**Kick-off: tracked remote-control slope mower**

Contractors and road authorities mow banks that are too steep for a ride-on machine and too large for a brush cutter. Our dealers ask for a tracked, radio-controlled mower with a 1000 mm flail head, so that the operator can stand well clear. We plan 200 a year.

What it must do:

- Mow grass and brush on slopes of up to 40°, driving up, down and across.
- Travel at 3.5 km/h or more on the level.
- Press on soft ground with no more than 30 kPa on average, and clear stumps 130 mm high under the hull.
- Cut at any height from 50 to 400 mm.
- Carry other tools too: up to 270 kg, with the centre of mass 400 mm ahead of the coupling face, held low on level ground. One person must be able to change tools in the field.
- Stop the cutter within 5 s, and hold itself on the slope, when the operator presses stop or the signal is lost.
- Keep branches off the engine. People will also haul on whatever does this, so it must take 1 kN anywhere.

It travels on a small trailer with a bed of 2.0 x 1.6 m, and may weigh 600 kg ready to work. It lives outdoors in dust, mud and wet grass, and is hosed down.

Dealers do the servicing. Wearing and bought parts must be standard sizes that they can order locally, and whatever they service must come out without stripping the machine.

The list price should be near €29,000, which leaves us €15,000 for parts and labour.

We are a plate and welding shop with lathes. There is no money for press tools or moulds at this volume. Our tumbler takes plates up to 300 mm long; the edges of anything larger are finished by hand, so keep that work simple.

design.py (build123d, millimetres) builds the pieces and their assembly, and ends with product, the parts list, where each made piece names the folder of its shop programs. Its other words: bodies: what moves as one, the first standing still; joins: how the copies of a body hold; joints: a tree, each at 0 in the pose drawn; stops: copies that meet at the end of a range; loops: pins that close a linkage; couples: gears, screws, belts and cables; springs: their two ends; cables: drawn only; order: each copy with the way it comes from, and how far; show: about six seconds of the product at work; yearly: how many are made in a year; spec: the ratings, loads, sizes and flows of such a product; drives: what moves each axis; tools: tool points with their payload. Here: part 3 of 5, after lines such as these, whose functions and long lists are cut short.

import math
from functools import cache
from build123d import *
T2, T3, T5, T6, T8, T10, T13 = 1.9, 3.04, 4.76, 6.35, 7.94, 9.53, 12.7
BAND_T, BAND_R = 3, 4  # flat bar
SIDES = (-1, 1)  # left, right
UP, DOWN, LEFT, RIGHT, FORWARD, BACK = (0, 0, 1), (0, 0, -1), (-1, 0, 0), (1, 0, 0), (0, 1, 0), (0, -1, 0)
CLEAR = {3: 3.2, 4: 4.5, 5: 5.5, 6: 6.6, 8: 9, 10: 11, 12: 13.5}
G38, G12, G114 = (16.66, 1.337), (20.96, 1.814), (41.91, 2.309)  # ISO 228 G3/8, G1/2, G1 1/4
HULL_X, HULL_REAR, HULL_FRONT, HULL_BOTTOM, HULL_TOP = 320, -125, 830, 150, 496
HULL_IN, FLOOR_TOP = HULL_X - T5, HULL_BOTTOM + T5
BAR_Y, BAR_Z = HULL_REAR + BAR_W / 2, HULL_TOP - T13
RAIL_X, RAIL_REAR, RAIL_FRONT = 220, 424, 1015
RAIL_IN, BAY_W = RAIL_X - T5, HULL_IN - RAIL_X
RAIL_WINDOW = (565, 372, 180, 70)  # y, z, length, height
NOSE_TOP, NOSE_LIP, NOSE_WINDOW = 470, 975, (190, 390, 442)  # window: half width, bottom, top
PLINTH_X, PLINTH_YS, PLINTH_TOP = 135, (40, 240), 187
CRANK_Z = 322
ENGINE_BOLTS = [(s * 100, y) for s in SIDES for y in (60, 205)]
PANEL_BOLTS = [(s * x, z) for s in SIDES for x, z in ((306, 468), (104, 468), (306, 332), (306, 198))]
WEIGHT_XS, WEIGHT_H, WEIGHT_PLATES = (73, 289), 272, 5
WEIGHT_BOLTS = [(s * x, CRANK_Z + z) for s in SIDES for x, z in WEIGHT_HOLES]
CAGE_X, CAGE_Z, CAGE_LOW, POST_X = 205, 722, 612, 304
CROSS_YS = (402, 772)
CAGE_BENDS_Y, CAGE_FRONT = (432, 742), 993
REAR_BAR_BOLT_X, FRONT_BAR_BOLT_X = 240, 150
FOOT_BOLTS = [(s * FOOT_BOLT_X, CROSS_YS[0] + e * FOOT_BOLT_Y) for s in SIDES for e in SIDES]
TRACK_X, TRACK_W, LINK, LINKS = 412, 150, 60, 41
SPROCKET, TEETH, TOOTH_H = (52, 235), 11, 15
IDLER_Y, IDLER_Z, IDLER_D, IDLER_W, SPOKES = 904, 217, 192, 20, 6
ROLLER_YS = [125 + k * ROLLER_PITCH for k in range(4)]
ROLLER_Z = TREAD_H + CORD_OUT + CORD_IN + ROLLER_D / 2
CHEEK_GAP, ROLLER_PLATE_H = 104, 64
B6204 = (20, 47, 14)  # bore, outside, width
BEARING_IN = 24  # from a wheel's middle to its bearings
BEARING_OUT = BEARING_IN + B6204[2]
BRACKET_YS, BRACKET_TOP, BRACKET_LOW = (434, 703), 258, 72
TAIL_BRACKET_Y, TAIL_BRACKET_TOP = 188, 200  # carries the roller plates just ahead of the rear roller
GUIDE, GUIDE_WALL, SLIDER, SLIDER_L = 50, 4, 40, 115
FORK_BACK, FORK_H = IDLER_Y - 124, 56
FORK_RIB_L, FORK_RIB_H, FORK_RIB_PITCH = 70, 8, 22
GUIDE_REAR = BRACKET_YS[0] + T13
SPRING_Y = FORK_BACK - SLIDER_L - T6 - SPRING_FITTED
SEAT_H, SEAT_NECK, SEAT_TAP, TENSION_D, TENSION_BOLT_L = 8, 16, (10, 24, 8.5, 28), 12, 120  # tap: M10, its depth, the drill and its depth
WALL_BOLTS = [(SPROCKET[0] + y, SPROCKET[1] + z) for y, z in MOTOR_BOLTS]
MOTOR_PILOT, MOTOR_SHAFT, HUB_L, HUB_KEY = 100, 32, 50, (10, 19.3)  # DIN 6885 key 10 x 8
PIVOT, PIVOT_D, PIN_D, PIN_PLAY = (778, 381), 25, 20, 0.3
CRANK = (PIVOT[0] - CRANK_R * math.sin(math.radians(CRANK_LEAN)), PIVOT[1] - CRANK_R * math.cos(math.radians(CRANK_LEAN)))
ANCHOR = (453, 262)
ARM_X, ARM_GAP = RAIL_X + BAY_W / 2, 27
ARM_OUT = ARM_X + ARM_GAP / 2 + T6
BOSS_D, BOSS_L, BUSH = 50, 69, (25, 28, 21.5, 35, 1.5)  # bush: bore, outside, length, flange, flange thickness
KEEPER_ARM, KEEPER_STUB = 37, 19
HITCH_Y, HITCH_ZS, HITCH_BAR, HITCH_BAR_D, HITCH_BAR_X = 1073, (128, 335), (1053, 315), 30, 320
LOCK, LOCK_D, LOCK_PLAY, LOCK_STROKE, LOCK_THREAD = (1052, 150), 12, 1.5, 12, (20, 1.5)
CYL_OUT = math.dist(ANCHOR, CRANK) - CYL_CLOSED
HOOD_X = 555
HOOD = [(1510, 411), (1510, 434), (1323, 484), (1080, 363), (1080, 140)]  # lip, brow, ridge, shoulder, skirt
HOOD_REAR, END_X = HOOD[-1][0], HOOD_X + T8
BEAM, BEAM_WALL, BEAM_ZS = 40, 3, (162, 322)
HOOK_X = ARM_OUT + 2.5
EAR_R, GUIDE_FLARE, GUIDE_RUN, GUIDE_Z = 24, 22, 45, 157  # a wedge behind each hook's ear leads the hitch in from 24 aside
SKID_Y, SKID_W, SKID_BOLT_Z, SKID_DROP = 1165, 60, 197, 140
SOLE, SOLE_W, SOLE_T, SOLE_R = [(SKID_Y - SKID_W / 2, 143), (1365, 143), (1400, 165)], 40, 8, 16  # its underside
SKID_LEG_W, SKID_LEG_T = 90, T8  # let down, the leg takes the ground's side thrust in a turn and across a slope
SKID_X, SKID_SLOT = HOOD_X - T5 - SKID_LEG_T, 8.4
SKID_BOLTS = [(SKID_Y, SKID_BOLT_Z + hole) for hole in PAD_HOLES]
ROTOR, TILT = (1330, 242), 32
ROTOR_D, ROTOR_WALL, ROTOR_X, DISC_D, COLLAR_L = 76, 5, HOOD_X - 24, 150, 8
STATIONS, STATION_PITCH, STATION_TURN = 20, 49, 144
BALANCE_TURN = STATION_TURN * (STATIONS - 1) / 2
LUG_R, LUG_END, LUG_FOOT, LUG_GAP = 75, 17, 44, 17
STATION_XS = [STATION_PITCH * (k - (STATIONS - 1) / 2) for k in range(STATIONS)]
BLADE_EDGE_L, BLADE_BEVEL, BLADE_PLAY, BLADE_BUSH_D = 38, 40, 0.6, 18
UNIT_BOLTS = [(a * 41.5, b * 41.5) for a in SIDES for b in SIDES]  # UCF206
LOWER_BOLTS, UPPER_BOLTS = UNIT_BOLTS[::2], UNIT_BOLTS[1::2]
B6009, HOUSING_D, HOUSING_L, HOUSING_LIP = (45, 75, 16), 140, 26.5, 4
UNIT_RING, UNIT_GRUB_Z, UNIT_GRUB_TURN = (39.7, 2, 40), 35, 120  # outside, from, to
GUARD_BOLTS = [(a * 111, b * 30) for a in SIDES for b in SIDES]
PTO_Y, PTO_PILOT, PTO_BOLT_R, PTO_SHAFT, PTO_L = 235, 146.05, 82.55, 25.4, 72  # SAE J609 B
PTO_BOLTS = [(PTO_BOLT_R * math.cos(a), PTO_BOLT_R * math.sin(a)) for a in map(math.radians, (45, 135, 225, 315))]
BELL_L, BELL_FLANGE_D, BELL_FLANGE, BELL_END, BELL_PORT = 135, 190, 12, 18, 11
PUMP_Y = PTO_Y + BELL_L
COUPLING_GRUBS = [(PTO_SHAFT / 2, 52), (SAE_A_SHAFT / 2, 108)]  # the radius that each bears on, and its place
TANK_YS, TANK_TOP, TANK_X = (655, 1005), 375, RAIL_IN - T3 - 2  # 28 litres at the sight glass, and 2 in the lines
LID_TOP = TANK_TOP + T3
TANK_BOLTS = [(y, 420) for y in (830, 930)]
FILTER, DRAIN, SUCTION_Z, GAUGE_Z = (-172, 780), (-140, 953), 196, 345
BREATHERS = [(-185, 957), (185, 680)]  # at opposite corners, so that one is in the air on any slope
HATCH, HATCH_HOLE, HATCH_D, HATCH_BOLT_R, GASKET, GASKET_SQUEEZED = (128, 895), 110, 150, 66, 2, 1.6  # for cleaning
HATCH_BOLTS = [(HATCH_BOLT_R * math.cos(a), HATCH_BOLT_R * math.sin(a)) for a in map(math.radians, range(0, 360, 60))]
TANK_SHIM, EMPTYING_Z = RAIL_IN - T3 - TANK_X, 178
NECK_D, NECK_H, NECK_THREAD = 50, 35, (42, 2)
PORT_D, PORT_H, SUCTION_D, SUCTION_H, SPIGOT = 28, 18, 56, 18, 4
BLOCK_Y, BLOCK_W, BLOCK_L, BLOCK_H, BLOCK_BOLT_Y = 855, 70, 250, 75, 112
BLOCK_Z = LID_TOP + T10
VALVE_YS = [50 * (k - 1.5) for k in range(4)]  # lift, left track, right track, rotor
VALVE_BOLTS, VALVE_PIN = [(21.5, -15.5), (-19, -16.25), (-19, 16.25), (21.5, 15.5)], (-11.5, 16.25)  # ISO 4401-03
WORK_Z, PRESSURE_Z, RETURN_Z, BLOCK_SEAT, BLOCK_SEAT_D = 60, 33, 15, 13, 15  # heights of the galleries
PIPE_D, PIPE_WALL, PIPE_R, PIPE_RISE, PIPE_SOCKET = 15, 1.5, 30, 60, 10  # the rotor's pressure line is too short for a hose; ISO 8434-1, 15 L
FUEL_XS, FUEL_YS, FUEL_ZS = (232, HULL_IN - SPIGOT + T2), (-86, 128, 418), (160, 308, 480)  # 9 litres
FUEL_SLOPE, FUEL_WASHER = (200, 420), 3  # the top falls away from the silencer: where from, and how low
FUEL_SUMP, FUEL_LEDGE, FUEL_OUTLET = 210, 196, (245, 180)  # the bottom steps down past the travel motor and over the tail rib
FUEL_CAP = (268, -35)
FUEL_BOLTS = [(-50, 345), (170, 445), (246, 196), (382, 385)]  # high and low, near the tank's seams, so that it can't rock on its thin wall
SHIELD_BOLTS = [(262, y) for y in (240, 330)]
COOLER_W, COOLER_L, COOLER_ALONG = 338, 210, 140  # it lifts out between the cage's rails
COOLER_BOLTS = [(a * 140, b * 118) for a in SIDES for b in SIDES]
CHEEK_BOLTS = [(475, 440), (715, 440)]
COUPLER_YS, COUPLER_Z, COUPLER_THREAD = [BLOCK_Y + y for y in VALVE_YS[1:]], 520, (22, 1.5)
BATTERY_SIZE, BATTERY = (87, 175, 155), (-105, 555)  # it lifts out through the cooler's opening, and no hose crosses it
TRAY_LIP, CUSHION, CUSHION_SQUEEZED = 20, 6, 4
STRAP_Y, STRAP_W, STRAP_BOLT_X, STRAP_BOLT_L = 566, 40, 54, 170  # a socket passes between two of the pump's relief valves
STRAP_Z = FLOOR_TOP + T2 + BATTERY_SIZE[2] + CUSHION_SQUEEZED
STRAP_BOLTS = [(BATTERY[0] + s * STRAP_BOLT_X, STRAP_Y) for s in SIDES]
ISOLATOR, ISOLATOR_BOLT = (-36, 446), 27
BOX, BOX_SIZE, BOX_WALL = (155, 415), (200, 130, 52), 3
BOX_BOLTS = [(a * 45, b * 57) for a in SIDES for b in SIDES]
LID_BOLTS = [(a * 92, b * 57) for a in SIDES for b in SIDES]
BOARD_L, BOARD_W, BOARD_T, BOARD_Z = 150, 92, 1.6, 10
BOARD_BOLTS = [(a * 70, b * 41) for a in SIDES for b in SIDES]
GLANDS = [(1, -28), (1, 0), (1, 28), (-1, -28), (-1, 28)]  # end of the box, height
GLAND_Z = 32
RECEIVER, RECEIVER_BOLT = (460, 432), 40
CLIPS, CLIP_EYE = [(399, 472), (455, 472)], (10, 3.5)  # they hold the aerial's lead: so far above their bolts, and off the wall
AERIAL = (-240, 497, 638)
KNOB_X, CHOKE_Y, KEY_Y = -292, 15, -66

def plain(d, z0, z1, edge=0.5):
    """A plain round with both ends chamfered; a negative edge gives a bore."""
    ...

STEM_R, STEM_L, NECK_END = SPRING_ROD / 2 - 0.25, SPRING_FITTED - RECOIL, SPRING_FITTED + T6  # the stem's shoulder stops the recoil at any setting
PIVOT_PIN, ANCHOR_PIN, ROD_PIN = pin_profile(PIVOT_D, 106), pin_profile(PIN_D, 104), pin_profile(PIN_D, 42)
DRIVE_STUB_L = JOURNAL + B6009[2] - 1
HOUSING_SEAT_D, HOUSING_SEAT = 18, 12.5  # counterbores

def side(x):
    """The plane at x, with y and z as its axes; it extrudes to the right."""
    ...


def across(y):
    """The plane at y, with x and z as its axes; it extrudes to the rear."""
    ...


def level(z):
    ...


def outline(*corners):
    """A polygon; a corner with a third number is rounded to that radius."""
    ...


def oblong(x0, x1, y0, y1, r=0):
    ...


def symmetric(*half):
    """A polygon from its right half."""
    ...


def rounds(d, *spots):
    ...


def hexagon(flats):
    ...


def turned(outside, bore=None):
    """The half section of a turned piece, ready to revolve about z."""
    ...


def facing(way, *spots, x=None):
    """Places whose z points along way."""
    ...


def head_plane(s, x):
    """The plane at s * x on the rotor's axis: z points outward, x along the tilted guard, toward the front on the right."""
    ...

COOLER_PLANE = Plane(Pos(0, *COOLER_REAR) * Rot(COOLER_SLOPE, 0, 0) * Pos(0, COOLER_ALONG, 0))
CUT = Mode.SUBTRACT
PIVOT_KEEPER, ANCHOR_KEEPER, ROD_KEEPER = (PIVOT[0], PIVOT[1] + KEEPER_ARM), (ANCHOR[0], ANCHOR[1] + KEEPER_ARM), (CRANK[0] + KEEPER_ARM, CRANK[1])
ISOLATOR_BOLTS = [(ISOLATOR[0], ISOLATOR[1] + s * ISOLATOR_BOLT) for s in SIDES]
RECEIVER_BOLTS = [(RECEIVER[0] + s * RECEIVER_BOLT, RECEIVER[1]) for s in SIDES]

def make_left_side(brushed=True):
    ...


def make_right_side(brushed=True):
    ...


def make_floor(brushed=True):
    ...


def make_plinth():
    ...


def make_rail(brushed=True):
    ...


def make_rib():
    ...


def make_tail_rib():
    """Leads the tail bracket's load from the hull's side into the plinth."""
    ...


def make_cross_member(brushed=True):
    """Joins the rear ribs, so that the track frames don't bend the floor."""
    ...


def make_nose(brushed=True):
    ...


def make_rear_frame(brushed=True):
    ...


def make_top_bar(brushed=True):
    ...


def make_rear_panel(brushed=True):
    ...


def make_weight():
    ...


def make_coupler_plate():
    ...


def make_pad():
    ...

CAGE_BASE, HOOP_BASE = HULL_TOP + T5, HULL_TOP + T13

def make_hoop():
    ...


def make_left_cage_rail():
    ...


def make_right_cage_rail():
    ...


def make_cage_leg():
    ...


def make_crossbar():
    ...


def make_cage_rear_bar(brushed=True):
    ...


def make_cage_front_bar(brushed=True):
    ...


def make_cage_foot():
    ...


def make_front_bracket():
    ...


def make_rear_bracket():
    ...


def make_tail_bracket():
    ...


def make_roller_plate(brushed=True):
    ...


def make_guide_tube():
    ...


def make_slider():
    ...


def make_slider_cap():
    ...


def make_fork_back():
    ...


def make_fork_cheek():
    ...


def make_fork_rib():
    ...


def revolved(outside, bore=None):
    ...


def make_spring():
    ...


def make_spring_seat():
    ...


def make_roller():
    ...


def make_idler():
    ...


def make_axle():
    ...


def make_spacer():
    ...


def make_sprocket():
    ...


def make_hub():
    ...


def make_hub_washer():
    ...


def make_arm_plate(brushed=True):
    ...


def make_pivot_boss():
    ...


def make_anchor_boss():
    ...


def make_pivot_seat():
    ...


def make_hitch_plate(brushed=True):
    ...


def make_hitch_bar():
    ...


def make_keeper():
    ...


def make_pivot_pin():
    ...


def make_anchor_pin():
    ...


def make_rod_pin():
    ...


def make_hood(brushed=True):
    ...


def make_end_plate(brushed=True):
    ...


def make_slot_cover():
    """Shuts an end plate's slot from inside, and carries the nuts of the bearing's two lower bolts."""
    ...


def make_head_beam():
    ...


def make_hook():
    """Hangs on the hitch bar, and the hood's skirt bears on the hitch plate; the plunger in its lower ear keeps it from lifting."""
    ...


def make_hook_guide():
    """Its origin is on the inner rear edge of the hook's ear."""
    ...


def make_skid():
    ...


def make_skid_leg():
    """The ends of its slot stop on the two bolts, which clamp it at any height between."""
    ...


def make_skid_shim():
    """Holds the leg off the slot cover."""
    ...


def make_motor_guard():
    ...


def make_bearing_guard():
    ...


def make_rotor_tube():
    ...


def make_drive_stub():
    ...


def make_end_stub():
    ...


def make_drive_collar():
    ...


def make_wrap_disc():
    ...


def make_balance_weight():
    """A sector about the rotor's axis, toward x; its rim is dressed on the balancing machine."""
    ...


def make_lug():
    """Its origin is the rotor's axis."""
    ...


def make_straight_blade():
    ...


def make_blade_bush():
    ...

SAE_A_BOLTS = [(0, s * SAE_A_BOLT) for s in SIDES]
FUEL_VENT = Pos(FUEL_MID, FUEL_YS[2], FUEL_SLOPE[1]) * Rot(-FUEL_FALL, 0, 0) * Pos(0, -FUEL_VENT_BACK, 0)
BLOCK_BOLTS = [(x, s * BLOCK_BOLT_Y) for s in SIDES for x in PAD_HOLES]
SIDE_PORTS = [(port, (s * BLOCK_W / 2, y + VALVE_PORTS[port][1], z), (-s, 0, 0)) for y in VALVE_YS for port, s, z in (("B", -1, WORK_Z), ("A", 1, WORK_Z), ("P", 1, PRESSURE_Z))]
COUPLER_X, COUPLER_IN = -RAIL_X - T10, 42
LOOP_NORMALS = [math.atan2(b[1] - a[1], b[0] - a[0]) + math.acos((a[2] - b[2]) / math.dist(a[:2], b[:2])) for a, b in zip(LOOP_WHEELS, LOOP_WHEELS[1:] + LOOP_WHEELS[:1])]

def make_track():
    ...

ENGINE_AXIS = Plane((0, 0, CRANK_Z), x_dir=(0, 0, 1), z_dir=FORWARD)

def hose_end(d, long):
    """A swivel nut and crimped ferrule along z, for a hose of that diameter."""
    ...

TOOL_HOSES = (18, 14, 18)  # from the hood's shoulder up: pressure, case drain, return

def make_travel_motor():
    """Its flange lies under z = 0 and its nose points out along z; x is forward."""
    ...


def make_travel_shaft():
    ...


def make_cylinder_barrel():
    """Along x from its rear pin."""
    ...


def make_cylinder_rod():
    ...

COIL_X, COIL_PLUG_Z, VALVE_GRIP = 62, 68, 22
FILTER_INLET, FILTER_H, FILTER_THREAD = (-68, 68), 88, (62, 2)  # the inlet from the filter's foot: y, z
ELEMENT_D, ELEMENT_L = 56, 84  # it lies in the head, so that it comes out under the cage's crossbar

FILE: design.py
def make_return_filter():
    with BuildPart() as head:
        revolve(turned([(18, -150), (18, -15), (NECK_THREAD[0] / 2, -15), (NECK_THREAD[0] / 2, 0), (32, 0), (34, 2), (34, FILTER_H)]), Axis.Z)
        with Locations(Plane((0, -30, FILTER_INLET[1]), z_dir=BACK)):
            add(hose_end(22, -30 - FILTER_INLET[0]))
        extrude(level(FILTER_H) * rounds(ELEMENT_D + 1), -ELEMENT_L, mode=CUT)
        extrude(level(FILTER_H) * rounds(FILTER_THREAD[0]), -12, mode=CUT)
    return head.part


def make_filter_element():
    return revolved(plain(ELEMENT_D, 0, ELEMENT_L, 1), plain(28, 0, ELEMENT_L, -1))


def knurled_cap(d, high, flutes):
    with BuildPart() as cap:
        revolve(turned([(d / 2, 0), (d / 2, high - 3), (d / 2 - 3, high)]), Axis.Z)
        with BuildSketch():
            with PolarLocations(d / 2 + 2, flutes):
                Circle(4.5)
        extrude(amount=high, mode=CUT)
    return cap.part


def make_filter_lid():
    with BuildPart() as lid:
        add(knurled_cap(76, 14, 10))
        extrude(rounds(FILTER_THREAD[0]), -8)
        extrude(rounds(ELEMENT_D + 1), -8, mode=CUT)
    return lid.part


def make_fuel_cap():
    with BuildPart() as cap:
        add(knurled_cap(78, 16, 16))
        extrude(level(16) * oblong(-32, 32, -5, 5, 4), 7)
        extrude(rounds(NECK_THREAD[0]), -15)
    return cap.part


FUEL_TAP = (28, 16)  # the outlet, from the tap's seat: up, and out


def make_fuel_tap():
    with BuildPart() as tap:
        extrude(rounds(G38[0]), -10)
        extrude(hexagon(22), 8)
        extrude(level(8) * rounds(22), 30)  # shut-off solenoid
        extrude(side(0) * rounds(8, (0, FUEL_TAP[1])), FUEL_TAP[0])
    return tap.part


COUPLER_NECK, COUPLER_BODY, COUPLER_OUT, COUPLER_TAIL = 21, 85, 172, 45


def coupler_nose(r):
    """The plug's nose, with the groove that the socket's locking balls snap into."""
    return turned([(r - 1, COUPLER_BODY - 25), (r, COUPLER_BODY - 22), (r, COUPLER_BODY - 12), (r - 0.6, COUPLER_BODY - 12), (r - 0.6, COUPLER_BODY - 9), (r, COUPLER_BODY - 7), (r, COUPLER_BODY)])


@cache
def make_coupler():
    with BuildPart() as coupler:
        revolve(turned([(10, -COUPLER_IN), (10, -COUPLER_NECK), (COUPLER_THREAD[0] / 2, -COUPLER_NECK), (COUPLER_THREAD[0] / 2, 0), (15, 0), (15, 48), (19, 50), (19, 60), (17.5, 62), (17.5, 72), (19, 74), (19, COUPLER_BODY - 2), (17, COUPLER_BODY)]), Axis.Z)
        extrude(hexagon(31), 16)
        revolve(coupler_nose(10.3), Axis.Z, mode=CUT)
        extrude(level(-COUPLER_IN) * rounds(11), COUPLER_IN + COUPLER_BODY, mode=CUT)
        extrude(level(-COUPLER_IN) * rounds(PIPE_D), PIPE_SOCKET, mode=CUT)
    return coupler.part


@cache
def make_coupler_plug():
    """With the elbow of its hose, which leaves along x."""
    with BuildPart() as tip:
        revolve(coupler_nose(10.25), Axis.Z)
        extrude(level(COUPLER_BODY) * rounds(27), 16)
        extrude(level(COUPLER_BODY + 16) * hexagon(27), 22)
        extrude(level(COUPLER_BODY + 38) * rounds(21), 10)
        extrude(level(COUPLER_BODY + 48) * hexagon(25), 16)
        with BuildLine() as elbow:
            FilletPolyline((0, 0, COUPLER_BODY + 64), (0, 0, COUPLER_OUT), (COUPLER_TAIL, 0, COUPLER_OUT), radius=16)
        sweep(level(COUPLER_BODY + 64) * rounds(15), elbow.wire())
        extrude(side(20) * rounds(21, (0, COUPLER_OUT)), COUPLER_TAIL - 20)
    return tip.part


def make_dust_cap():
    """Hangs along x from its ring."""
    with BuildPart() as cap:
        extrude(rounds(33), 2, both=True)
        extrude(oblong(10, 85, -3, 3), 2, both=True)
        extrude(rounds(20.5), 2, both=True, mode=CUT)
        with Locations(Plane((98, 12, 0), z_dir=BACK)):
            add(knurled_cap(40, 26, 6))
    return cap.part


COOLER_DEEP, COOLER_PORTS, FAN_X = 65, [(s * 150, -28, -112) for s in SIDES], 84


def make_cooler():
    with BuildPart() as cooler:
        extrude(oblong(-COOLER_W / 2 - 9, COOLER_W / 2 + 9, -COOLER_L / 2 - 22, COOLER_L / 2 + 22, 4), 3)
        extrude(oblong(-COOLER_W / 2 - 4, COOLER_W / 2 + 4, -COOLER_L / 2 - 4, COOLER_L / 2 + 4, 4), 14)
        extrude(oblong(-COOLER_W / 2, COOLER_W / 2, -COOLER_L / 2, COOLER_L / 2, 5), -COOLER_DEEP)
        extrude(level(1) * oblong(-COOLER_W / 2 + 6, COOLER_W / 2 - 6, -COOLER_L / 2 + 4, COOLER_L / 2 - 4, 3), 14, mode=CUT)
        with BuildSketch(level(1)):  # air ways between the oil tubes
            with GridLocations(0, 10, 1, 19):
                Rectangle(COOLER_W - 30, 3)
        extrude(amount=-COOLER_DEEP - 1, mode=CUT)
        for x, y, z in COOLER_PORTS:
            extrude(level(-COOLER_DEEP) * oblong(x - 15, x + 15, y - 58, y - 32), z + COOLER_DEEP - 16)
            with Locations(Plane((x, y - 32, z), z_dir=FORWARD)):
                add(hose_end(22, 32))
        extrude(rounds(CLEAR[6], *COOLER_BOLTS), 3, mode=CUT)
    return cooler.part


@cache
def make_cooler_fan():
    with BuildPart() as fan:
        extrude(rounds(156), -30)
        with BuildSketch():
            with PolarLocations(52, 7):
                SlotOverall(44, 24)
        extrude(amount=-30, mode=CUT)
        extrude(level(-30) * rounds(60), -14)
    return fan.part


# Bought: electrics

POLES = [(0, s * 70, BATTERY_SIZE[2] + 12) for s in SIDES]


def make_battery():
    wide, long, high = BATTERY_SIZE
    with BuildPart() as battery:
        extrude(oblong(-wide / 2, wide / 2, -long / 2, long / 2, 5), high)
        chamfer(battery.edges().group_by(Axis.Z)[0] + battery.edges().group_by(Axis.Z)[-1], 2)
        extrude(level(high) * rounds(16, *[pole[:2] for pole in POLES]), 12)
    return battery.part


FUSE_OUT = (0, -37, 12)


def make_battery_fuse():
    """Clamps on the plus pole under its own cover."""
    with BuildPart() as fuse:
        extrude(oblong(-13, 13, FUSE_OUT[1], 13, 4), 24)
        extrude(rounds(16), 12, mode=CUT)
    return fuse.part


def make_cushion():
    with BuildPart() as cushion:
        extrude(oblong(-40, 40, -STRAP_W / 2, STRAP_W / 2), -CUSHION)
    return cushion.part


@cache
def make_edge_trim():
    """A rubber U on the edge of a rail's hose window."""
    y, z, long, high = RAIL_WINDOW

    def window(x, more):
        return side(x) * oblong(y - long / 2 - more, y + long / 2 + more, z - high / 2 - more, z + high / 2 + more, 25 + more)
    with BuildPart() as trim:
        extrude(window(-2, 7), T5 + 4)
        extrude(window(0, 8), T5, mode=CUT)
        extrude(window(0, 0), T5)
        extrude(window(-2, -2), T5 + 4, mode=CUT)
    return trim.part


ISOLATOR_STUDS = [(0, s * 9, -62) for s in SIDES]


def make_isolator():
    """Its flange lies on z = 0, with the bolts on x."""
    with BuildPart() as switch:
        extrude(outline((-ISOLATOR_BOLT - 16, 0, 7), (0, -30, 22), (ISOLATOR_BOLT + 16, 0, 7), (0, 30, 22)), 5)
        extrude(level(-45) * rounds(35), 45)
        extrude(level(5) * rounds(28), 12)
        extrude(level(-45) * rounds(10, *[stud[:2] for stud in ISOLATOR_STUDS]), -17)
        extrude(level(17) * rounds(14.1), -21, mode=CUT)
        extrude(level(-3.9) * rounds(20.2), -4.2, mode=CUT)  # holds the handle's collar
        extrude(rounds(CLEAR[6], (-ISOLATOR_BOLT, 0), (ISOLATOR_BOLT, 0)), 5, mode=CUT)
    return switch.part


STUD_FUSE = (8, 30)  # how thick, and from the stud to its lead


@cache
def make_stud_fuse():
    """Lies along x from its stud, under its own cover."""
    thick, long = STUD_FUSE
    with BuildPart() as fuse:
        extrude(oblong(-8, long + 6, -8, 8, 3), thick)
        extrude(rounds(10), thick, mode=CUT)
    return fuse.part


def make_isolator_handle():
    with BuildPart() as handle:
        revolve(turned([(10, -8), (10, -4), (7, -4), (7, 17.1), (10, 17.1), (12, 46)]), Axis.Z)
        extrude(across(0) * symmetric((12, 36), (18, 45, 6), (38, 47, 3), (38, 55, 3), (0, 59)), 7, both=True)
    return handle.part


def make_box():
    """Die-cast enclosure, open toward z; x is its length."""
    long, wide, deep = BOX_SIZE
    with BuildPart() as box:
        extrude(oblong(-long / 2, long / 2, -wide / 2, wide / 2, 8), deep)
        extrude(level(BOX_WALL) * oblong(BOX_WALL - long / 2, long / 2 - BOX_WALL, BOX_WALL - wide / 2, wide / 2 - BOX_WALL, 5), deep, mode=CUT)
        extrude(rounds(13, *LID_BOLTS), deep)
        extrude(rounds(14, *BOX_BOLTS), 14)
        extrude(rounds(7, *BOARD_BOLTS), BOARD_Z)
        extrude(level(deep) * rounds(4, *LID_BOLTS), -14, mode=CUT)
        extrude(rounds(6, *BOX_BOLTS), 12.5, mode=CUT)
        extrude(level(BOARD_Z) * rounds(3, *BOARD_BOLTS), -8, mode=CUT)
        for end, y in GLANDS:
            extrude(side(end * long / 2) * rounds(16.2, (y, GLAND_Z)), -end * BOX_WALL, mode=CUT)
    return box.part

def make_box_lid():
    long, wide, deep = BOX_SIZE
    with BuildPart() as lid:
        extrude(oblong(-long / 2, long / 2, -wide / 2, wide / 2, 8), 4)
        extrude(rounds(CLEAR[4], *LID_BOLTS), 4, mode=CUT)
    return lid.part


@cache
def make_gland():
    with BuildPart() as gland:
        revolve(turned([(8, -7), (8, 0), (9, 0), (9, 19), (7, 22)]), Axis.Z)
        extrude(hexagon(19), 5)
        extrude(level(8) * hexagon(19), 8)
        extrude(level(-7) * rounds(9), 29, mode=CUT)
    return gland.part


def make_receiver():
    with BuildPart() as receiver:
        extrude(oblong(-55, 55, -32, 32, 8), 34)
        extrude(side(-55) * rounds(8, (20, 18)), -10)  # SMA socket
        extrude(side(-55) * rounds(15, (0, 18)), -16)  # M12 socket
        extrude(rounds(6, (-RECEIVER_BOLT, 0), (RECEIVER_BOLT, 0)), 13, mode=CUT)
    return receiver.part


AERIAL_FOOT = 14


def make_aerial():
    return revolved([(6, -AERIAL_FOOT), (6, 0), (9, 0), (9, 8), (3, 16), (2.5, 58), (1.5, 60)])


@cache
def make_lead_clip():
    """Lies on z = 0 under its nut, with the eye toward y."""
    with BuildPart() as clip:
        extrude(oblong(-6, 6, -6, CLIP_EYE[0]), 1)
        extrude(side(0) * rounds(2 * CLIP_EYE[1], CLIP_EYE), 6, both=True)
        extrude(side(0) * rounds(3.4, CLIP_EYE), 6, both=True, mode=CUT)
        extrude(rounds(CLEAR[6]), 1, mode=CUT)
    return clip.part


def panel_control(knob):
    """Held in a 12 mm hole by its nut; the knob's outline stands above."""
    with BuildPart() as control:
        revolve(turned([(6, -T5 - 22), (6, 0), (10, 0), (10, 4), *knob]), Axis.Z)
    return control.part


def make_choke_knob():
    return panel_control([(4, 4), (4, 28), (20, 32), (22, 36), (18, 41)])


def make_start_switch():
    return panel_control([(11, 4), (11, 16), (13, 16), (13, 26), (10, 29)])


TX_BASE, TX_PANEL, TX_RIM, TX_TOP = 16, 46, 54, 96
TX_STOP = (0, 22)


def make_transmitter_base():
    with BuildPart() as base:
        extrude(oblong(-88, 88, -54, 54, 16), TX_BASE)
        for s in SIDES:  # belt clips
            extrude(level(TX_BASE - 2) * oblong(s * 34, s * 62, -61, -58), 20)
            extrude(level(TX_BASE - 4) * oblong(s * 34, s * 62, -60, -50), 4)
    return base.part


def make_transmitter_shell():
    with BuildPart() as shell:
        loft([level(TX_BASE) * oblong(-93, 93, -58, 58, 18), level(TX_PANEL) * oblong(-93, 93, -58, 58, 18), level(TX_TOP - 18) * oblong(-117, 117, -62, 62, 38), level(TX_TOP) * oblong(-117, 117, -62, 62, 38)], ruled=True)
        loft([level(TX_PANEL - 2) * oblong(-82, 82, -47, 47, 12), level(TX_TOP - 18) * oblong(-99, 99, -46, 46, 24), level(TX_TOP) * oblong(-99, 99, -46, 46, 24)], ruled=True, mode=CUT)
        extrude(across(0) * symmetric((36, TX_RIM, 10), (58, TX_TOP + 0.5), (58, TX_TOP + 5)), 70, both=True, mode=CUT)  # low in the middle
        for s in SIDES:  # the hands go in under the guard handles
            extrude(across(0) * outline((s * 76, TX_PANEL + 2, 4), (s * 130, TX_PANEL + 2), (s * 130, TX_TOP - 17), (s * 82, TX_TOP - 17, 8)), 70, both=True, mode=CUT)
    return shell.part


def make_transmitter_panel():
    with BuildPart() as panel:
        extrude(oblong(-81, 81, -46, 46, 12), 2)
        for s in SIDES:
            with Locations((s * 58, 4, 2)):  # joysticks in their boots
                add(revolved([(17, 0), (15, 5), (12, 6), (10, 11), (7, 12), (4, 18), (4, 26), (8, 30), (7, 42)]))
            with Locations((s * 42, 28, 2), (s * 24, 24, 2), (s * 28, -22, 2)):  # toggles
                add(revolved([(6, 0), (6, 6), (2, 8), (3, 22)]))
        extrude(level(2) * oblong(-14, 14, -26, -12, 2), 1)  # display
    return panel.part


def make_transmitter_stop():
    return revolved([(8, 0), (8, 12), (13, 13), (13, 22), (10, 25)])


HOSE_PITCH, CLAMP_L, CLAMP_W, CLAMP_HALF, CLAMP_PLATE, CLAMP_COVER = 33, 96, 28, 14, 10, 3  # DIN 3015, light series
CLAMP_BOLTS = [(0, s * HOSE_PITCH / 2) for s in SIDES]


def make_clamp_plate():
    with BuildPart() as plate:
        extrude(oblong(-CLAMP_W / 2, CLAMP_W / 2, -CLAMP_L / 2, CLAMP_L / 2, 3), CLAMP_PLATE)
        extrude(rounds(6, *CLAMP_BOLTS), CLAMP_PLATE, mode=CUT)  # M6
    return plate.part


@cache
def make_clamp_half():
    with BuildPart() as half:
        extrude(oblong(-CLAMP_W / 2, CLAMP_W / 2, -CLAMP_L / 2, CLAMP_L / 2, 3), CLAMP_HALF)
        for k, d in enumerate(TOOL_HOSES):
            extrude(side(0) * rounds(d, ((k - 1) * HOSE_PITCH, 0)), CLAMP_W, both=True, mode=CUT)
        extrude(rounds(CLEAR[6], *CLAMP_BOLTS), CLAMP_HALF, mode=CUT)
    return half.part


def make_clamp_cover():
    with BuildPart() as cover:
        extrude(oblong(-9, 9, 4 - CLAMP_L / 2, CLAMP_L / 2 - 4, 2), CLAMP_COVER)
        extrude(rounds(CLEAR[6], *CLAMP_BOLTS), CLAMP_COVER, mode=CUT)
    return cover.part


# Bought: bearings, bushes and fasteners

@cache
def inner_ring(bore, outside, wide):
    return revolved(plain(bore + 0.32 * (outside - bore), 0, wide, 0.3), plain(bore, 0, wide, -0.3))


@cache
def outer_ring(bore, outside, wide):
    return revolved(plain(outside, 0, wide, 0.3), plain(bore + 0.32 * (outside - bore) + 0.1, 0, wide, -0.3))


def make_unit_housing():
    with BuildPart() as housing:
        extrude(oblong(-54, 54, -54, 54, 12.5), 14)
        revolve(turned([(39.5, 14), (36.8, 31)]), Axis.Z)
        extrude(Plane((0, 0, 23), z_dir=FORWARD) * rounds(6), 48)  # grease nipple
        revolve(turned([(28, 0), (28, 8.5), (19.9, 8.5), (19.9, 27.5), (28, 27.5), (28, 31)]), Axis.Z, mode=CUT)
        extrude(rounds(12, *UNIT_BOLTS), 14, mode=CUT)
    return housing.part


UNIT_GRUBS = [Rot(0, 0, a) * facing(RIGHT, (20, 0, UNIT_GRUB_Z))[0] for a in (0, UNIT_GRUB_TURN)]


def make_unit_ring():
    with BuildPart() as ring:
        revolve(turned(plain(*UNIT_RING), plain(30, *UNIT_RING[1:], -0.5)), Axis.Z)
        for at in UNIT_GRUBS:
            extrude(Plane(at) * rounds(6), -6, mode=CUT)
    return ring.part


@cache
def make_pivot_bush():
    bore, outside, long, flange, lip = BUSH
    return revolved([(outside / 2 - 0.4, lip - long), (outside / 2, lip + 1 - long), (outside / 2, 0), (flange / 2, 0), (flange / 2, lip)], plain(bore + 0.04, lip - long, lip, -0.3))


@cache
def make_nipple():
    with BuildPart() as nipple:
        revolve(turned([(3, -5.5), (3, 3), (2.2, 5), (2.2, 7), (3.25, 8.5), (2, 10.5)]), Axis.Z)
        extrude(hexagon(7), 3)
    return nipple.part


LOCK_BODY = 24


@cache
def make_lock_body():
    with BuildPart() as body:
        revolve(turned([(LOCK_THREAD[0] / 2, -T13), (LOCK_THREAD[0] / 2, 10), (9, 10), (9, LOCK_BODY)]), Axis.Z)
        extrude(hexagon(22), 10)
        extrude(level(-T13) * rounds(LOCK_D + 0.1), T13 + LOCK_STROKE, mode=CUT)
        extrude(rounds(6.1), LOCK_BODY, mode=CUT)
    return body.part


@cache
def make_lock_plunger():
    r, tip = LOCK_D / 2, -T13 - LOCK_STROKE
    return revolved([(r - 1.5, tip), (r, tip + 1.5), (r, 0), (3, 0), (3, LOCK_BODY), (9, LOCK_BODY), (9, LOCK_BODY + 10), (16, LOCK_BODY + 15), (16, LOCK_BODY + 22), (12, LOCK_BODY + 25)])


def shank(d, long):
    return turned([(d / 2 - 0.6, -long), (d / 2, 0.6 - long), (d / 2, 0)])


FLANGE_HEADS = {6: (10, 6.6, 14.2, 1.1), 8: (13, 8.1, 18, 1.2), 10: (15, 9.2, 22.3, 1.5), 12: (16, 11.5, 26.6, 1.8)}  # DIN 6921: flats, height, flange, its edge
HEX_HEADS = {6: (10, 4), 12: (18, 7.5)}  # ISO 4017: flats, height
SOCKET_HEADS = {3: (5.5, 2.5), 4: (7, 3), 5: (8.5, 4), 8: (13, 6), 10: (16, 8)}  # ISO 4762: diameter, key
NUTS = {6: (10, 5), 12: (18, 10.8), 16: (22, 4), 22: (30, 8)}  # ISO 4032, a gland's and a bulkhead nut: flats, height
WELD_NUTS = {6: (11, 5), 8: (14, 6.5), 10: (17, 8)}  # DIN 929


@cache
def flange_bolt(d, long):
    flats, high, flange, edge = FLANGE_HEADS[d]
    with BuildPart() as bolt:
        revolve(shank(d, long), Axis.Z)
        revolve(turned([(flange / 2, 0), (flange / 2, edge), (flats / 2 - 0.5, edge + 1.6)]), Axis.Z)
        extrude(hexagon(flats), high)
    return bolt.part


@cache
def hex_bolt(d, long):
    with BuildPart() as bolt:
        revolve(shank(d, long), Axis.Z)
        extrude(hexagon(HEX_HEADS[d][0]), HEX_HEADS[d][1])
    return bolt.part


@cache
def cap_screw(d, long):
    head, key = SOCKET_HEADS[d]
    with BuildPart() as screw:
        revolve(shank(d, long), Axis.Z)
        extrude(rounds(head), d)
        extrude(level(d) * hexagon(key), -0.55 * d, mode=CUT)
    return screw.part


@cache
def set_screw(d, long):
    with BuildPart() as screw:
        revolve(shank(d, long), Axis.Z)
        extrude(hexagon(d / 2), -long / 2, mode=CUT)
    return screw.part


@cache
def nut(d, collar=0, welded=False):
    flats, high = (WELD_NUTS if welded else NUTS)[d]
    with BuildPart() as hexagon_nut:
        extrude(hexagon(flats), high)
        if collar:  # holds the nylon insert
            extrude(level(high) * rounds(flats - 1.5), collar)
        extrude(rounds(d), high + collar, mode=CUT)
    return hexagon_nut.part


@cache
def washer(bore, outside, thick):
    return revolved([(outside / 2, 0), (outside / 2, thick)], [(bore / 2, 0), (bore / 2, thick)])


@cache
def make_panel_nut():
    with BuildPart() as ring:
        extrude(hexagon(15), 3)
        extrude(rounds(12), 3, mode=CUT)
    return ring.part


# Where the copies go. Left comes before right; a fastener's z points the way that it is taken out

HOME = Location()
HALF_TURN = Rot(0, 0, 180)
WHEELS = [(s * TRACK_X, y, ROLLER_Z) for s in SIDES for y in ROLLER_YS] + [(s * TRACK_X, IDLER_Y, IDLER_Z) for s in SIDES]
TOOTH_WAY = (0, math.cos(LOOP_NORMALS[-1]), math.sin(LOOP_NORMALS[-1]))
CYL_WAY = Vector(0, CRANK[0] - ANCHOR[0], CRANK[1] - ANCHOR[1]).normalized()
CYLINDERS = [Plane((s * ARM_X, *ANCHOR), x_dir=CYL_WAY, z_dir=(0, -CYL_WAY.Z, CYL_WAY.Y)).location for s in SIDES]
STATION_PLACES = [Plane((x, *ROTOR), x_dir=(0, math.cos(a), math.sin(a)), z_dir=RIGHT).location for k, x in enumerate(STATION_XS) for a in [math.radians(STATION_TURN * k)]]
FLAILS = [at * Pos(LUG_R, 0, 0) for at in STATION_PLACES]
FLIP = Rot(180, 0, 0)
BLADE_BOLTS = [at * FLIP if at.position.X > 0 else at for at in FLAILS]  # they draw out toward the middle
PTO = ENGINE_AXIS.offset(PTO_Y).location
PUMP = Plane((0, PUMP_Y, CRANK_Z), x_dir=UP, z_dir=BACK).location
ROTOR_MOTOR = head_plane(1, -END_X - HOUSING_L).location
MANIFOLD = Pos(0, BLOCK_Y, BLOCK_Z)
COOLER = COOLER_PLANE.location
CONTROL_BOX = Plane((-HULL_IN, *BOX), x_dir=FORWARD, z_dir=RIGHT).location
RECEIVER_AT = Plane((-HULL_IN, *RECEIVER), x_dir=FORWARD, z_dir=RIGHT).location
ISOLATOR_AT = Plane((-HULL_X, *ISOLATOR), x_dir=UP, z_dir=LEFT).location
FUEL_TAP_AT = Plane((FUEL_XS[0] - PORT_H, *FUEL_OUTLET), x_dir=UP, z_dir=LEFT).location
FUSE_AT = Pos(BATTERY[0] + POLES[0][0], BATTERY[1] + POLES[0][1], FLOOR_TOP + T2 + BATTERY_SIZE[2])
FILTER_AT = Pos(*FILTER, LID_TOP + NECK_H)
BATTERY_AT = Pos(*BATTERY, FLOOR_TOP + T2)
HATCH_AT = Pos(*HATCH, LID_TOP + T10)
COUPLER_TAIL_WAY = (0, 0.6, -0.8)
HOOD_SLOPE = Plane((0, *HOOD[3]), x_dir=RIGHT, z_dir=(0, HOOD[3][1] - HOOD[2][1], HOOD[2][0] - HOOD[3][0]))  # y runs up the hood's back
HOSE_CLAMP = (-423, 154, CLAMP_PLATE + CLAMP_HALF)
CLAMP_AT = HOOD_SLOPE.location * Pos(*HOSE_CLAMP)


def outward(x, *spots, way=None):
    """On both sides at x, for each (y, z), pointing outward."""
    return [at for s in SIDES for at in facing((s, 0, 0), *[(s * x, *spot) for spot in spots], x=way)]


def inward(x, *spots, way=None):
    return [at for s in SIDES for at in facing((-s, 0, 0), *[(s * x, *spot) for spot in spots], x=way)]


def plates(x, t):
    """A flat piece that lies from x to x + t on the right, and its twin on the left."""
    return [Pos(-x - t, 0, 0), Pos(x, 0, 0)]


def wheel_faces(out):
    return [facing((e, 0, 0), (x + e * out, y, z))[0] for x, y, z in WHEELS for e in SIDES]


def on(place, z, spots, turn=HOME):
    return [place * Pos(*spot, z) * turn for spot in spots]


def head_ends(x, spots=((0, 0),)):
    return [at for s in SIDES for at in on(head_plane(s, x).location, 0, spots)]


PINS = outward(HULL_X, PIVOT, way=UP) + inward(RAIL_IN, ANCHOR, way=UP) + outward(ARM_OUT, CRANK, way=FORWARD)
PORT_PLACES = [MANIFOLD * Plane(at, x_dir=BACK, z_dir=-Vector(way)).location for port, at, way in SIDE_PORTS]  # B, A and P of each valve
VALVE_PLACES = on(MANIFOLD, BLOCK_H, [(0, y) for y in VALVE_YS])
CAGE_BOLTS = [(x, y, HULL_TOP) for x, y in FOOT_BOLTS] + [(s * FRONT_BAR_BOLT_X, CAGE_FRONT - 5, NOSE_TOP) for s in SIDES]

PLACES = {
    "Rail": plates(RAIL_IN, T5),
    "Rib": [Pos(s * ARM_X, y, FLOOR_TOP) for s in SIDES for y in BRACKET_YS],
    "Anchor boss": [at for pair in zip(outward(RAIL_X, ANCHOR), inward(HULL_IN, ANCHOR)) for at in pair],
    "Pivot seat": [at for pair in zip(outward(RAIL_X, PIVOT), inward(HULL_IN, PIVOT)) for at in pair],
    "Tail rib": [Pos(0, TAIL_BRACKET_Y + T13 / 2, 0) * turn for turn in (HALF_TURN, HOME)],
    "Strap nut": on(HOME, FLOOR_TOP, STRAP_BOLTS),
    "Rail nut": outward(RAIL_X, *TANK_BOLTS, *CHEEK_BOLTS),
    "Cage nut": facing(DOWN, *[(x, y, z - T5) for x, y, z in CAGE_BOLTS]),
    "Pad": [Pos(0, BLOCK_Y + s * BLOCK_BOLT_Y, LID_TOP) for s in SIDES] + inward(SKID_X, (SKID_Y, SKID_BOLT_Z), way=UP),
    "Panel bolt": facing(BACK, *[(x, HULL_REAR - T3, z) for x, z in PANEL_BOLTS]),
    "Weight": [Plane((0, HULL_REAR - T3 - k * T13, CRANK_Z), x_dir=(s, 0, 0), z_dir=BACK).location for s in SIDES for k in range(WEIGHT_PLATES)],
    "Weight nut": facing(FORWARD, *[(x, HULL_REAR + T6, z) for x, z in WEIGHT_BOLTS]),
    "Weight bolt": facing(BACK, *[(x, HULL_REAR - T3 - WEIGHT_PLATES * T13, z) for x, z in WEIGHT_BOLTS]),
    "Cage leg": [Pos(0, CROSS_YS[0], 0) * turn for turn in (HALF_TURN, HOME)],
    "Cage foot": [Pos(0, CROSS_YS[0], HULL_TOP) * turn for turn in (HALF_TURN, HOME)],
    "Crossbar": [Pos(0, y, z) for y, z in zip(CROSS_YS, (CAGE_Z, CAGE_LOW))],
    "Cage bolt": [Pos(x, y, z + T5) for x, y, z in CAGE_BOLTS[:4]],
    "Cage front bolt": [Pos(x, y, z + T13) for x, y, z in CAGE_BOLTS[4:]],
    "Cage rear bolt": [Pos(s * REAR_BAR_BOLT_X, BAR_Y, HOOP_BASE) for s in SIDES],
    "Rear bracket": [Pos(s * TRACK_X, BRACKET_YS[0] + T13 / 2, 0) * turn for s, turn in zip(SIDES, (HALF_TURN, HOME))],
    "Front bracket": [Pos(s * TRACK_X, BRACKET_YS[1] + T13 / 2, 0) * turn for s, turn in zip(SIDES, (HALF_TURN, HOME))],
    "Tail bracket": [Pos(s * TRACK_X, TAIL_BRACKET_Y + T13 / 2, 0) * turn for s, turn in zip(SIDES, (HALF_TURN, HOME))],
    "Roller plate": [Pos(s * TRACK_X, 0, 0) * at for s in SIDES for at in plates(CHEEK_GAP / 2, T6)],
    "Guide tube": facing(FORWARD, *[(s * TRACK_X, GUIDE_REAR, IDLER_Z) for s in SIDES], x=RIGHT),
    "Slider": facing(BACK, *[(s * TRACK_X, FORK_BACK, IDLER_Z) for s in SIDES], x=RIGHT),
    "Slider cap": facing(BACK, *[(s * TRACK_X, FORK_BACK - SLIDER_L, IDLER_Z) for s in SIDES], x=RIGHT),
    "Fork back": [Pos(s * TRACK_X, 0, 0) for s in SIDES],
    "Fork rib": [Pos(s * (TRACK_X + CHEEK_GAP / 2 + T6), FORK_BACK + 12, IDLER_Z + k * FORK_RIB_PITCH) * Rot(0, 90 - 90 * s, 0) for s in SIDES for k in (-1, 0, 1)],
    "Tension spring": facing(FORWARD, *[(s * TRACK_X, SPRING_Y, IDLER_Z) for s in SIDES]),
    "Spring bolt": facing(FORWARD, *[(s * TRACK_X, SPRING_Y + NECK_END, IDLER_Z) for s in SIDES]),
    "Tension bolt": facing(BACK, *[(s * TRACK_X, SPRING_Y - SEAT_H - TENSION_BOLT_L, IDLER_Z) for s in SIDES]),
    "Tension nut": facing(BACK, *[(s * TRACK_X, BRACKET_YS[0], IDLER_Z) for s in SIDES]),
    "Roller": facing(RIGHT, *WHEELS[:-2]),
    "Idler": facing(RIGHT, *WHEELS[-2:]),
    "Axle": facing(RIGHT, *WHEELS),
    "Wheel bearing inner": wheel_faces(BEARING_IN),
    "Spacer": wheel_faces(BEARING_OUT),
    "Axle bolt": wheel_faces(CHEEK_GAP / 2 + T6),
    "Travel motor": outward(HULL_IN, SPROCKET, way=FORWARD),
    "Travel shaft": outward(HULL_IN, SPROCKET, way=TOOTH_WAY),
    "Travel motor bolt": outward(HULL_X, *WALL_BOLTS),
    "Hub": outward(TRACK_X, SPROCKET, way=TOOTH_WAY),
    "Hub washer": outward(TRACK_X + HUB_L / 2, SPROCKET),
    "Hub bolt": outward(TRACK_X + HUB_L / 2 + T5, SPROCKET),
    "Track": [Pos(s * TRACK_X, 0, 0) for s in SIDES],
    "Arm plate": [Pos(s * ARM_X, 0, 0) * at for s in SIDES for at in plates(ARM_GAP / 2, T6)],
    "Pivot boss": outward(ARM_X, PIVOT),
    "Pivot bush": [facing((e, 0, 0), (s * ARM_X + e * BOSS_L / 2, *PIVOT))[0] for s in SIDES for e in SIDES],
    "Pivot pin": PINS[:2],
    "Anchor pin": PINS[2:4],
    "Rod pin": PINS[4:],
    "Keeper": PINS,
    "Keeper bolt": [at * Pos(KEEPER_ARM, 0, T6) for at in PINS],
    "Keeper nut": inward(HULL_IN, PIVOT_KEEPER) + outward(RAIL_X, ANCHOR_KEEPER) + inward(ARM_OUT - T6, ROD_KEEPER),
    "Grease nipple": [at * Pos(0, 0, PIVOT_PIN[-1][1]) for at in PINS[:2]],
    "Cylinder barrel": CYLINDERS,
    "Cylinder rod": [at * Pos(CYL_OUT, 0, 0) for at in CYLINDERS],
    "End plate": plates(HOOD_X, T8),
    "Head beam": facing(RIGHT, *[(-HOOD_X, HOOD_REAR + T3 + BEAM / 2, z) for z in BEAM_ZS], x=FORWARD),
    "Hook": plates(HOOK_X, T13),
    "Hook guide": [Pos(s * HOOK_X, LOCK[0] - EAR_R, GUIDE_Z) * Rot(0, 90 - 90 * s, 0) for s in SIDES],
    "Skid shim": plates(HOOD_X - T5, T5),
    "Skid leg": plates(SKID_X, SKID_LEG_T),
    "Skid": [Pos(s * (SKID_X + SKID_LEG_T - SOLE_W / 2), 0, 0) for s in SIDES],
    "Skid bolt": outward(END_X, *SKID_BOLTS),
    "Lock body": outward(HOOK_X + T13, LOCK),
    "Slot cover": plates(HOOD_X - T3, T3),
    "End plate nut": [at * FLIP for at in head_ends(HOOD_X, UPPER_BOLTS) + head_ends(HOOD_X - T3, LOWER_BOLTS)],
    "Balance weight": [Plane((s * (ROTOR_X + 1), *ROTOR), x_dir=(0, math.cos(a), math.sin(a)), z_dir=(-s, 0, 0)).location for s in SIDES for a in [math.radians(BALANCE_TURN + 90 * s)]],
    "Guard bolt": head_ends(END_X + BAND_T, GUARD_BOLTS),
    "Wrap disc": head_ends(ROTOR_X + 1),
    "Lug": [at * Pos(0, 0, s * (LUG_GAP + T6) / 2) for at in STATION_PLACES for s in SIDES],
    "Blade bush": FLAILS,
    "Straight blade": [at * Pos(0, 0, -T5 / 2) for at in FLAILS],
    "Bent blade": [at * turn * Pos(0, 0, T5 / 2 + BLADE_PLAY) for at in FLAILS for turn in (FLIP, HOME)],
    "Blade bolt": [at * Pos(0, 0, LUG_GAP / 2 + T6) for at in BLADE_BOLTS],
    "Blade nut": [at * FLIP * Pos(0, 0, LUG_GAP / 2 + T6) for at in BLADE_BOLTS],
    "Housing screw": head_ends(END_X + HOUSING_L - HOUSING_SEAT, UNIT_BOLTS)[:4],
    "Flange unit bolt": head_ends(END_X + 14, UNIT_BOLTS)[4:],
    "Flange unit grub": [head_plane(1, END_X).location * at for at in UNIT_GRUBS],
    "Rotor motor screw": on(ROTOR_MOTOR, -14, SAE_A_BOLTS, FLIP),
    "Engine bolt": on(HOME, PLINTH_TOP - T5, ENGINE_BOLTS, FLIP),
    "Coupling grub": [PTO * facing(FORWARD, (0, r + 12, z))[0] for r, z in COUPLING_GRUBS],
    "Bell housing screw": on(PTO, BELL_FLANGE, PTO_BOLTS),
    "Pump screw": on(PUMP, -14, SAE_A_BOLTS, FLIP),
    "Tank end": plates(TANK_X, T3),
    "Tank shim": inward(RAIL_IN, *TANK_BOLTS),
    "Tank bolt": inward(TANK_X, *TANK_BOLTS),
    "Filler neck": [Pos(*FILTER, LID_TOP), Pos(*FUEL_CAP, FUEL_ZS[2])],
    "Port boss": [Pos(*DRAIN, LID_TOP), *facing(FORWARD, (0, TANK_YS[1], GAUGE_Z)), *facing(LEFT, (FUEL_XS[0], *FUEL_OUTLET)), *facing(FORWARD, (0, TANK_YS[1], EMPTYING_Z)), *on(HOME, LID_TOP, BREATHERS), FUEL_VENT],
    "Breather": on(HOME, LID_TOP + PORT_H, BREATHERS),
    "Hatch bolt": on(HATCH_AT, GASKET_SQUEEZED + T5, HATCH_BOLTS),
    "Shield bolt": on(HOME, HULL_TOP, SHIELD_BOLTS),
    "Shield nut": on(HOME, HULL_TOP - T5 - T2, SHIELD_BOLTS, FLIP),
    "Fuel tank boss": facing(LEFT, *[(FUEL_XS[1] - T2, y, z) for y, z in FUEL_BOLTS]),
    "Fuel tank washer": outward(HULL_X, *FUEL_BOLTS)[4:],
    "Fuel tank bolt": outward(HULL_X + FUEL_WASHER, *FUEL_BOLTS)[4:],
    "Manifold screw": on(MANIFOLD, BLOCK_H - BLOCK_SEAT, BLOCK_BOLTS),
    "Valve": VALVE_PLACES[1:3],
    "Valve screw": on(MANIFOLD, BLOCK_H + VALVE_GRIP, [(x, y + dy) for y in VALVE_YS for x, dy in VALVE_BOLTS]),
    "Tee": PORT_PLACES[:2],
    "Fitting": PORT_PLACES[2:9] + PORT_PLACES[10:] + [Pos(*DRAIN, LID_TOP + PORT_H)],
    "Coupler": facing(LEFT, *[(COUPLER_X, y, COUPLER_Z) for y in COUPLER_YS], x=COUPLER_TAIL_WAY),
    "Coupler nut": facing(RIGHT, *[(-RAIL_X, y, COUPLER_Z) for y in COUPLER_YS]),
    "Hose clamp": [CLAMP_AT * Rot(0, turn, 0) for turn in (180, 0)],
    "Clamp bolt": on(CLAMP_AT, CLAMP_HALF + CLAMP_COVER, CLAMP_BOLTS),
    "Cooler cheek": plates(RAIL_IN - T3, T3),
    "Cheek bolt": inward(RAIL_IN - T3, *CHEEK_BOLTS),
    "Cooler nut": on(COOLER, -T2, COOLER_BOLTS, FLIP),
    "Cooler bolt": on(COOLER, 3, COOLER_BOLTS),
    "Cooler fan": on(COOLER, -COOLER_DEEP, [(s * FAN_X, 0) for s in SIDES]),
    "Strap bolt": on(HOME, STRAP_Z + T5, STRAP_BOLTS),
    "Stud fuse": [ISOLATOR_AT * Pos(stud) * Rot(0, 0, 90 * s) for s, stud in zip(SIDES, ISOLATOR_STUDS)],
    "Lead clip": inward(HULL_IN, *CLIPS, way=FORWARD)[:2],
    "Clip bolt": outward(HULL_X, *CLIPS)[:2],
    "Clip nut": inward(HULL_IN - 1, *CLIPS)[:2],
    "Isolator bolt": outward(HULL_X + 5, *ISOLATOR_BOLTS)[:2],
    "Isolator nut": inward(HULL_IN, *ISOLATOR_BOLTS)[:2],
    "Box bolt": on(CONTROL_BOX, -T5, BOX_BOLTS, FLIP),
    "Receiver bolt": outward(HULL_X, *RECEIVER_BOLTS)[:2],
    "Board screw": on(CONTROL_BOX, BOARD_Z + BOARD_T, BOARD_BOLTS),
    "Lid screw": on(CONTROL_BOX, BOX_SIZE[2] + 4, LID_BOLTS),
    "Gland": [CONTROL_BOX * facing((end, 0, 0), (end * BOX_SIZE[0] / 2, y, GLAND_Z))[0] for end, y in GLANDS],
    "Gland nut": [CONTROL_BOX * facing((-end, 0, 0), (end * (BOX_SIZE[0] / 2 - BOX_WALL), y, GLAND_Z))[0] for end, y in GLANDS],
    "Panel nut": on(HOME, HULL_TOP - T5, [(KNOB_X, CHOKE_Y), (KNOB_X, KEY_Y)], FLIP) + on(Pos(AERIAL), -T3, [(0, 0)], FLIP),
}
PLACES |= {"Edge trim": PLACES["Rail"], "Lock plunger": PLACES["Lock body"], "Fork cheek": PLACES["Roller plate"], "Spring seat": PLACES["Tension spring"], "Wheel bearing outer": PLACES["Wheel bearing inner"], "Sprocket": PLACES["Hub"], "Coupler plug": PLACES["Coupler"]}

if __name__ == "__main__":
    assembly = Compound(children=[
        HOME * make_floor(),  # Floor-1
        HOME * make_left_side(),  # Left side-1
        HOME * make_right_side(),  # Right side-1
        HOME * make_plinth(),  # Plinth-1
        HOME * make_nose(),  # Nose-1
        HOME * make_rear_frame(),  # Rear frame-1
        Location((0, BAR_Y, BAR_Z)) * make_top_bar(),  # Top bar-1
        Location((COUPLER_X, 0, 0)) * make_coupler_plate(),  # Coupler plate-1
        *[at * make_rail() for at in PLACES["Rail"]],  # Rail
        *[at * make_edge_trim() for at in PLACES["Edge trim"]],  # Edge trim
        *[at * make_rib() for at in PLACES["Rib"]],  # Rib
        Location((0, BRACKET_YS[0], FLOOR_TOP)) * make_cross_member(),  # Cross member-1
        *[at * make_anchor_boss() for at in PLACES["Anchor boss"]],  # Anchor boss
        *[at * make_pivot_seat() for at in PLACES["Pivot seat"]],  # Pivot seat
        *[at * make_tail_rib() for at in PLACES["Tail rib"]],  # Tail rib
        *[at * nut(8, welded=True) for at in PLACES["Rail nut"]],  # Rail nut
        *[at * nut(8, welded=True) for at in PLACES["Cage nut"]],  # Cage nut
        *[at * make_pad() for at in PLACES["Pad"]],  # Pad
        HOME * make_rear_panel(),  # Rear panel-1
        *[at * flange_bolt(6, 12) for at in PLACES["Panel bolt"]],  # Panel bolt
        *[at * make_weight() for at in PLACES["Weight"]],  # Weight
        *[at * flange_bolt(10, 90) for at in PLACES["Weight bolt"]],  # Weight bolt
        *[at * nut(10, welded=True) for at in PLACES["Weight nut"]],  # Weight nut
        Location((0, BAR_Y, 0)) * make_hoop(),  # Hoop-1
        Location((-CAGE_X, 0, 0)) * make_left_cage_rail(),  # Left cage rail-1
        Location((CAGE_X, 0, 0)) * make_right_cage_rail(),  # Right cage rail-1
        Location((0, BAR_Y, HULL_TOP)) * make_cage_rear_bar(),  # Cage rear bar-1
        Location((0, CAGE_FRONT, NOSE_TOP)) * make_cage_front_bar(),  # Cage front bar-1
        *[at * make_cage_leg() for at in PLACES["Cage leg"]],  # Cage leg
        *[at * make_cage_foot() for at in PLACES["Cage foot"]],  # Cage foot
        *[at * make_crossbar() for at in PLACES["Crossbar"]],  # Crossbar
        *[at * flange_bolt(8, 20) for at in PLACES["Cage bolt"]],  # Cage bolt
        *[at * flange_bolt(8, 30) for at in PLACES["Cage front bolt"]],  # Cage front bolt
        *[at * flange_bolt(10, 25) for at in PLACES["Cage rear bolt"]],  # Cage rear bolt
        *[at * make_rear_bracket() for at in PLACES["Rear bracket"]],  # Rear bracket
        *[at * make_front_bracket() for at in PLACES["Front bracket"]],  # Front bracket
        *[at * make_tail_bracket() for at in PLACES["Tail bracket"]],  # Tail bracket
        *[at * make_roller_plate() for at in PLACES["Roller plate"]],  # Roller plate
        *[at * make_guide_tube() for at in PLACES["Guide tube"]],  # Guide tube
        *[at * make_slider() for at in PLACES["Slider"]],  # Slider
        *[at * make_slider_cap() for at in PLACES["Slider cap"]],  # Slider cap
        *[at * make_fork_back() for at in PLACES["Fork back"]],  # Fork back
        *[at * make_fork_cheek() for at in PLACES["Fork cheek"]],  # Fork cheek
        *[at * make_fork_rib() for at in PLACES["Fork rib"]],  # Fork rib
        *[at * make_spring() for at in PLACES["Tension spring"]],  # Tension spring
        *[at * make_spring_seat() for at in PLACES["Spring seat"]],  # Spring seat

        *[at * flange_bolt(10, 20) for at in PLACES["Spring bolt"]],  # Spring bolt
        *[at * hex_bolt(TENSION_D, TENSION_BOLT_L) for at in PLACES["Tension bolt"]],  # Tension bolt
        *[at * nut(TENSION_D) for at in PLACES["Tension nut"]],  # Tension nut
        *[at * make_roller() for at in PLACES["Roller"]],  # Roller
        *[at * make_idler() for at in PLACES["Idler"]],  # Idler
        *[at * make_axle() for at in PLACES["Axle"]],  # Axle
        *[at * inner_ring(*B6204) for at in PLACES["Wheel bearing inner"]],  # Wheel bearing inner
        *[at * outer_ring(*B6204) for at in PLACES["Wheel bearing outer"]],  # Wheel bearing outer
        *[at * make_spacer() for at in PLACES["Spacer"]],  # Spacer
        *[at * flange_bolt(12, 25) for at in PLACES["Axle bolt"]],  # Axle bolt
        *[at * make_travel_motor() for at in PLACES["Travel motor"]],  # Travel motor
        *[at * make_travel_shaft() for at in PLACES["Travel shaft"]],  # Travel shaft
        *[at * flange_bolt(12, 20) for at in PLACES["Travel motor bolt"]],  # Travel motor bolt
        *[at * make_hub() for at in PLACES["Hub"]],  # Hub
        *[at * make_sprocket() for at in PLACES["Sprocket"]],  # Sprocket
        *[at * make_hub_washer() for at in PLACES["Hub washer"]],  # Hub washer
        *[at * flange_bolt(12, 25) for at in PLACES["Hub bolt"]],  # Hub bolt
        *[at * make_track() for at in PLACES["Track"]],  # Track
        *[at * make_arm_plate() for at in PLACES["Arm plate"]],  # Arm plate
        *[at * make_pivot_boss() for at in PLACES["Pivot boss"]],  # Pivot boss
        *[at * make_pivot_bush() for at in PLACES["Pivot bush"]],  # Pivot bush
        HOME * make_hitch_plate(),  # Hitch plate-1
        Location((0, *HITCH_BAR), (0, 90, 0)) * make_hitch_bar(),  # Hitch bar-1
        *[at * make_pivot_pin() for at in PLACES["Pivot pin"]],  # Pivot pin
        *[at * make_anchor_pin() for at in PLACES["Anchor pin"]],  # Anchor pin
        *[at * make_rod_pin() for at in PLACES["Rod pin"]],  # Rod pin
        *[at * make_keeper() for at in PLACES["Keeper"]],  # Keeper
        *[at * flange_bolt(8, 20) for at in PLACES["Keeper bolt"]],  # Keeper bolt
        *[at * nut(8, welded=True) for at in PLACES["Keeper nut"]],  # Keeper nut
        *[at * make_nipple() for at in PLACES["Grease nipple"]],  # Grease nipple
        *[at * make_cylinder_barrel() for at in PLACES["Cylinder barrel"]],  # Cylinder barrel
        *[at * make_cylinder_rod() for at in PLACES["Cylinder rod"]],  # Cylinder rod
        HOME * make_hood(),  # Hood-1
        *[at * make_end_plate() for at in PLACES["End plate"]],  # End plate
        *[at * make_head_beam() for at in PLACES["Head beam"]],  # Head beam
        *[at * make_hook() for at in PLACES["Hook"]],  # Hook
        *[at * make_hook_guide() for at in PLACES["Hook guide"]],  # Hook guide
        *[at * make_skid_shim() for at in PLACES["Skid shim"]],  # Skid shim
        *[at * make_skid_leg() for at in PLACES["Skid leg"]],  # Skid leg
        *[at * make_skid() for at in PLACES["Skid"]],  # Skid
        *[at * flange_bolt(8, 30) for at in PLACES["Skid bolt"]],  # Skid bolt
        *[at * make_slot_cover() for at in PLACES["Slot cover"]],  # Slot cover
        *[at * nut(10, welded=True) for at in PLACES["End plate nut"]],  # End plate nut
        *[at * make_lock_body() for at in PLACES["Lock body"]],  # Lock body
        *[at * make_lock_plunger() for at in PLACES["Lock plunger"]],  # Lock plunger
        head_plane(-1, END_X).location * make_motor_guard(),  # Motor guard-1
        head_plane(1, END_X).location * make_bearing_guard(),  # Bearing guard-1
        *[at * flange_bolt(8, 12) for at in PLACES["Guard bolt"]],  # Guard bolt
        head_plane(1, 0).location * make_rotor_tube(),  # Rotor tube-1
        head_plane(-1, ROTOR_X).location * make_drive_stub(),  # Drive stub-1
        head_plane(1, ROTOR_X).location * make_end_stub(),  # End stub-1
        head_plane(1, -ROTOR_X - DRIVE_STUB_L).location * make_drive_collar(),  # Drive collar-1
        *[at * make_wrap_disc() for at in PLACES["Wrap disc"]],  # Wrap disc
        *[at * make_balance_weight() for at in PLACES["Balance weight"]],  # Balance weight
        *[at * make_lug() for at in PLACES["Lug"]],  # Lug
        *[at * make_blade_bush() for at in PLACES["Blade bush"]],  # Blade bush
        *[at * make_straight_blade() for at in PLACES["Straight blade"]],  # Straight blade
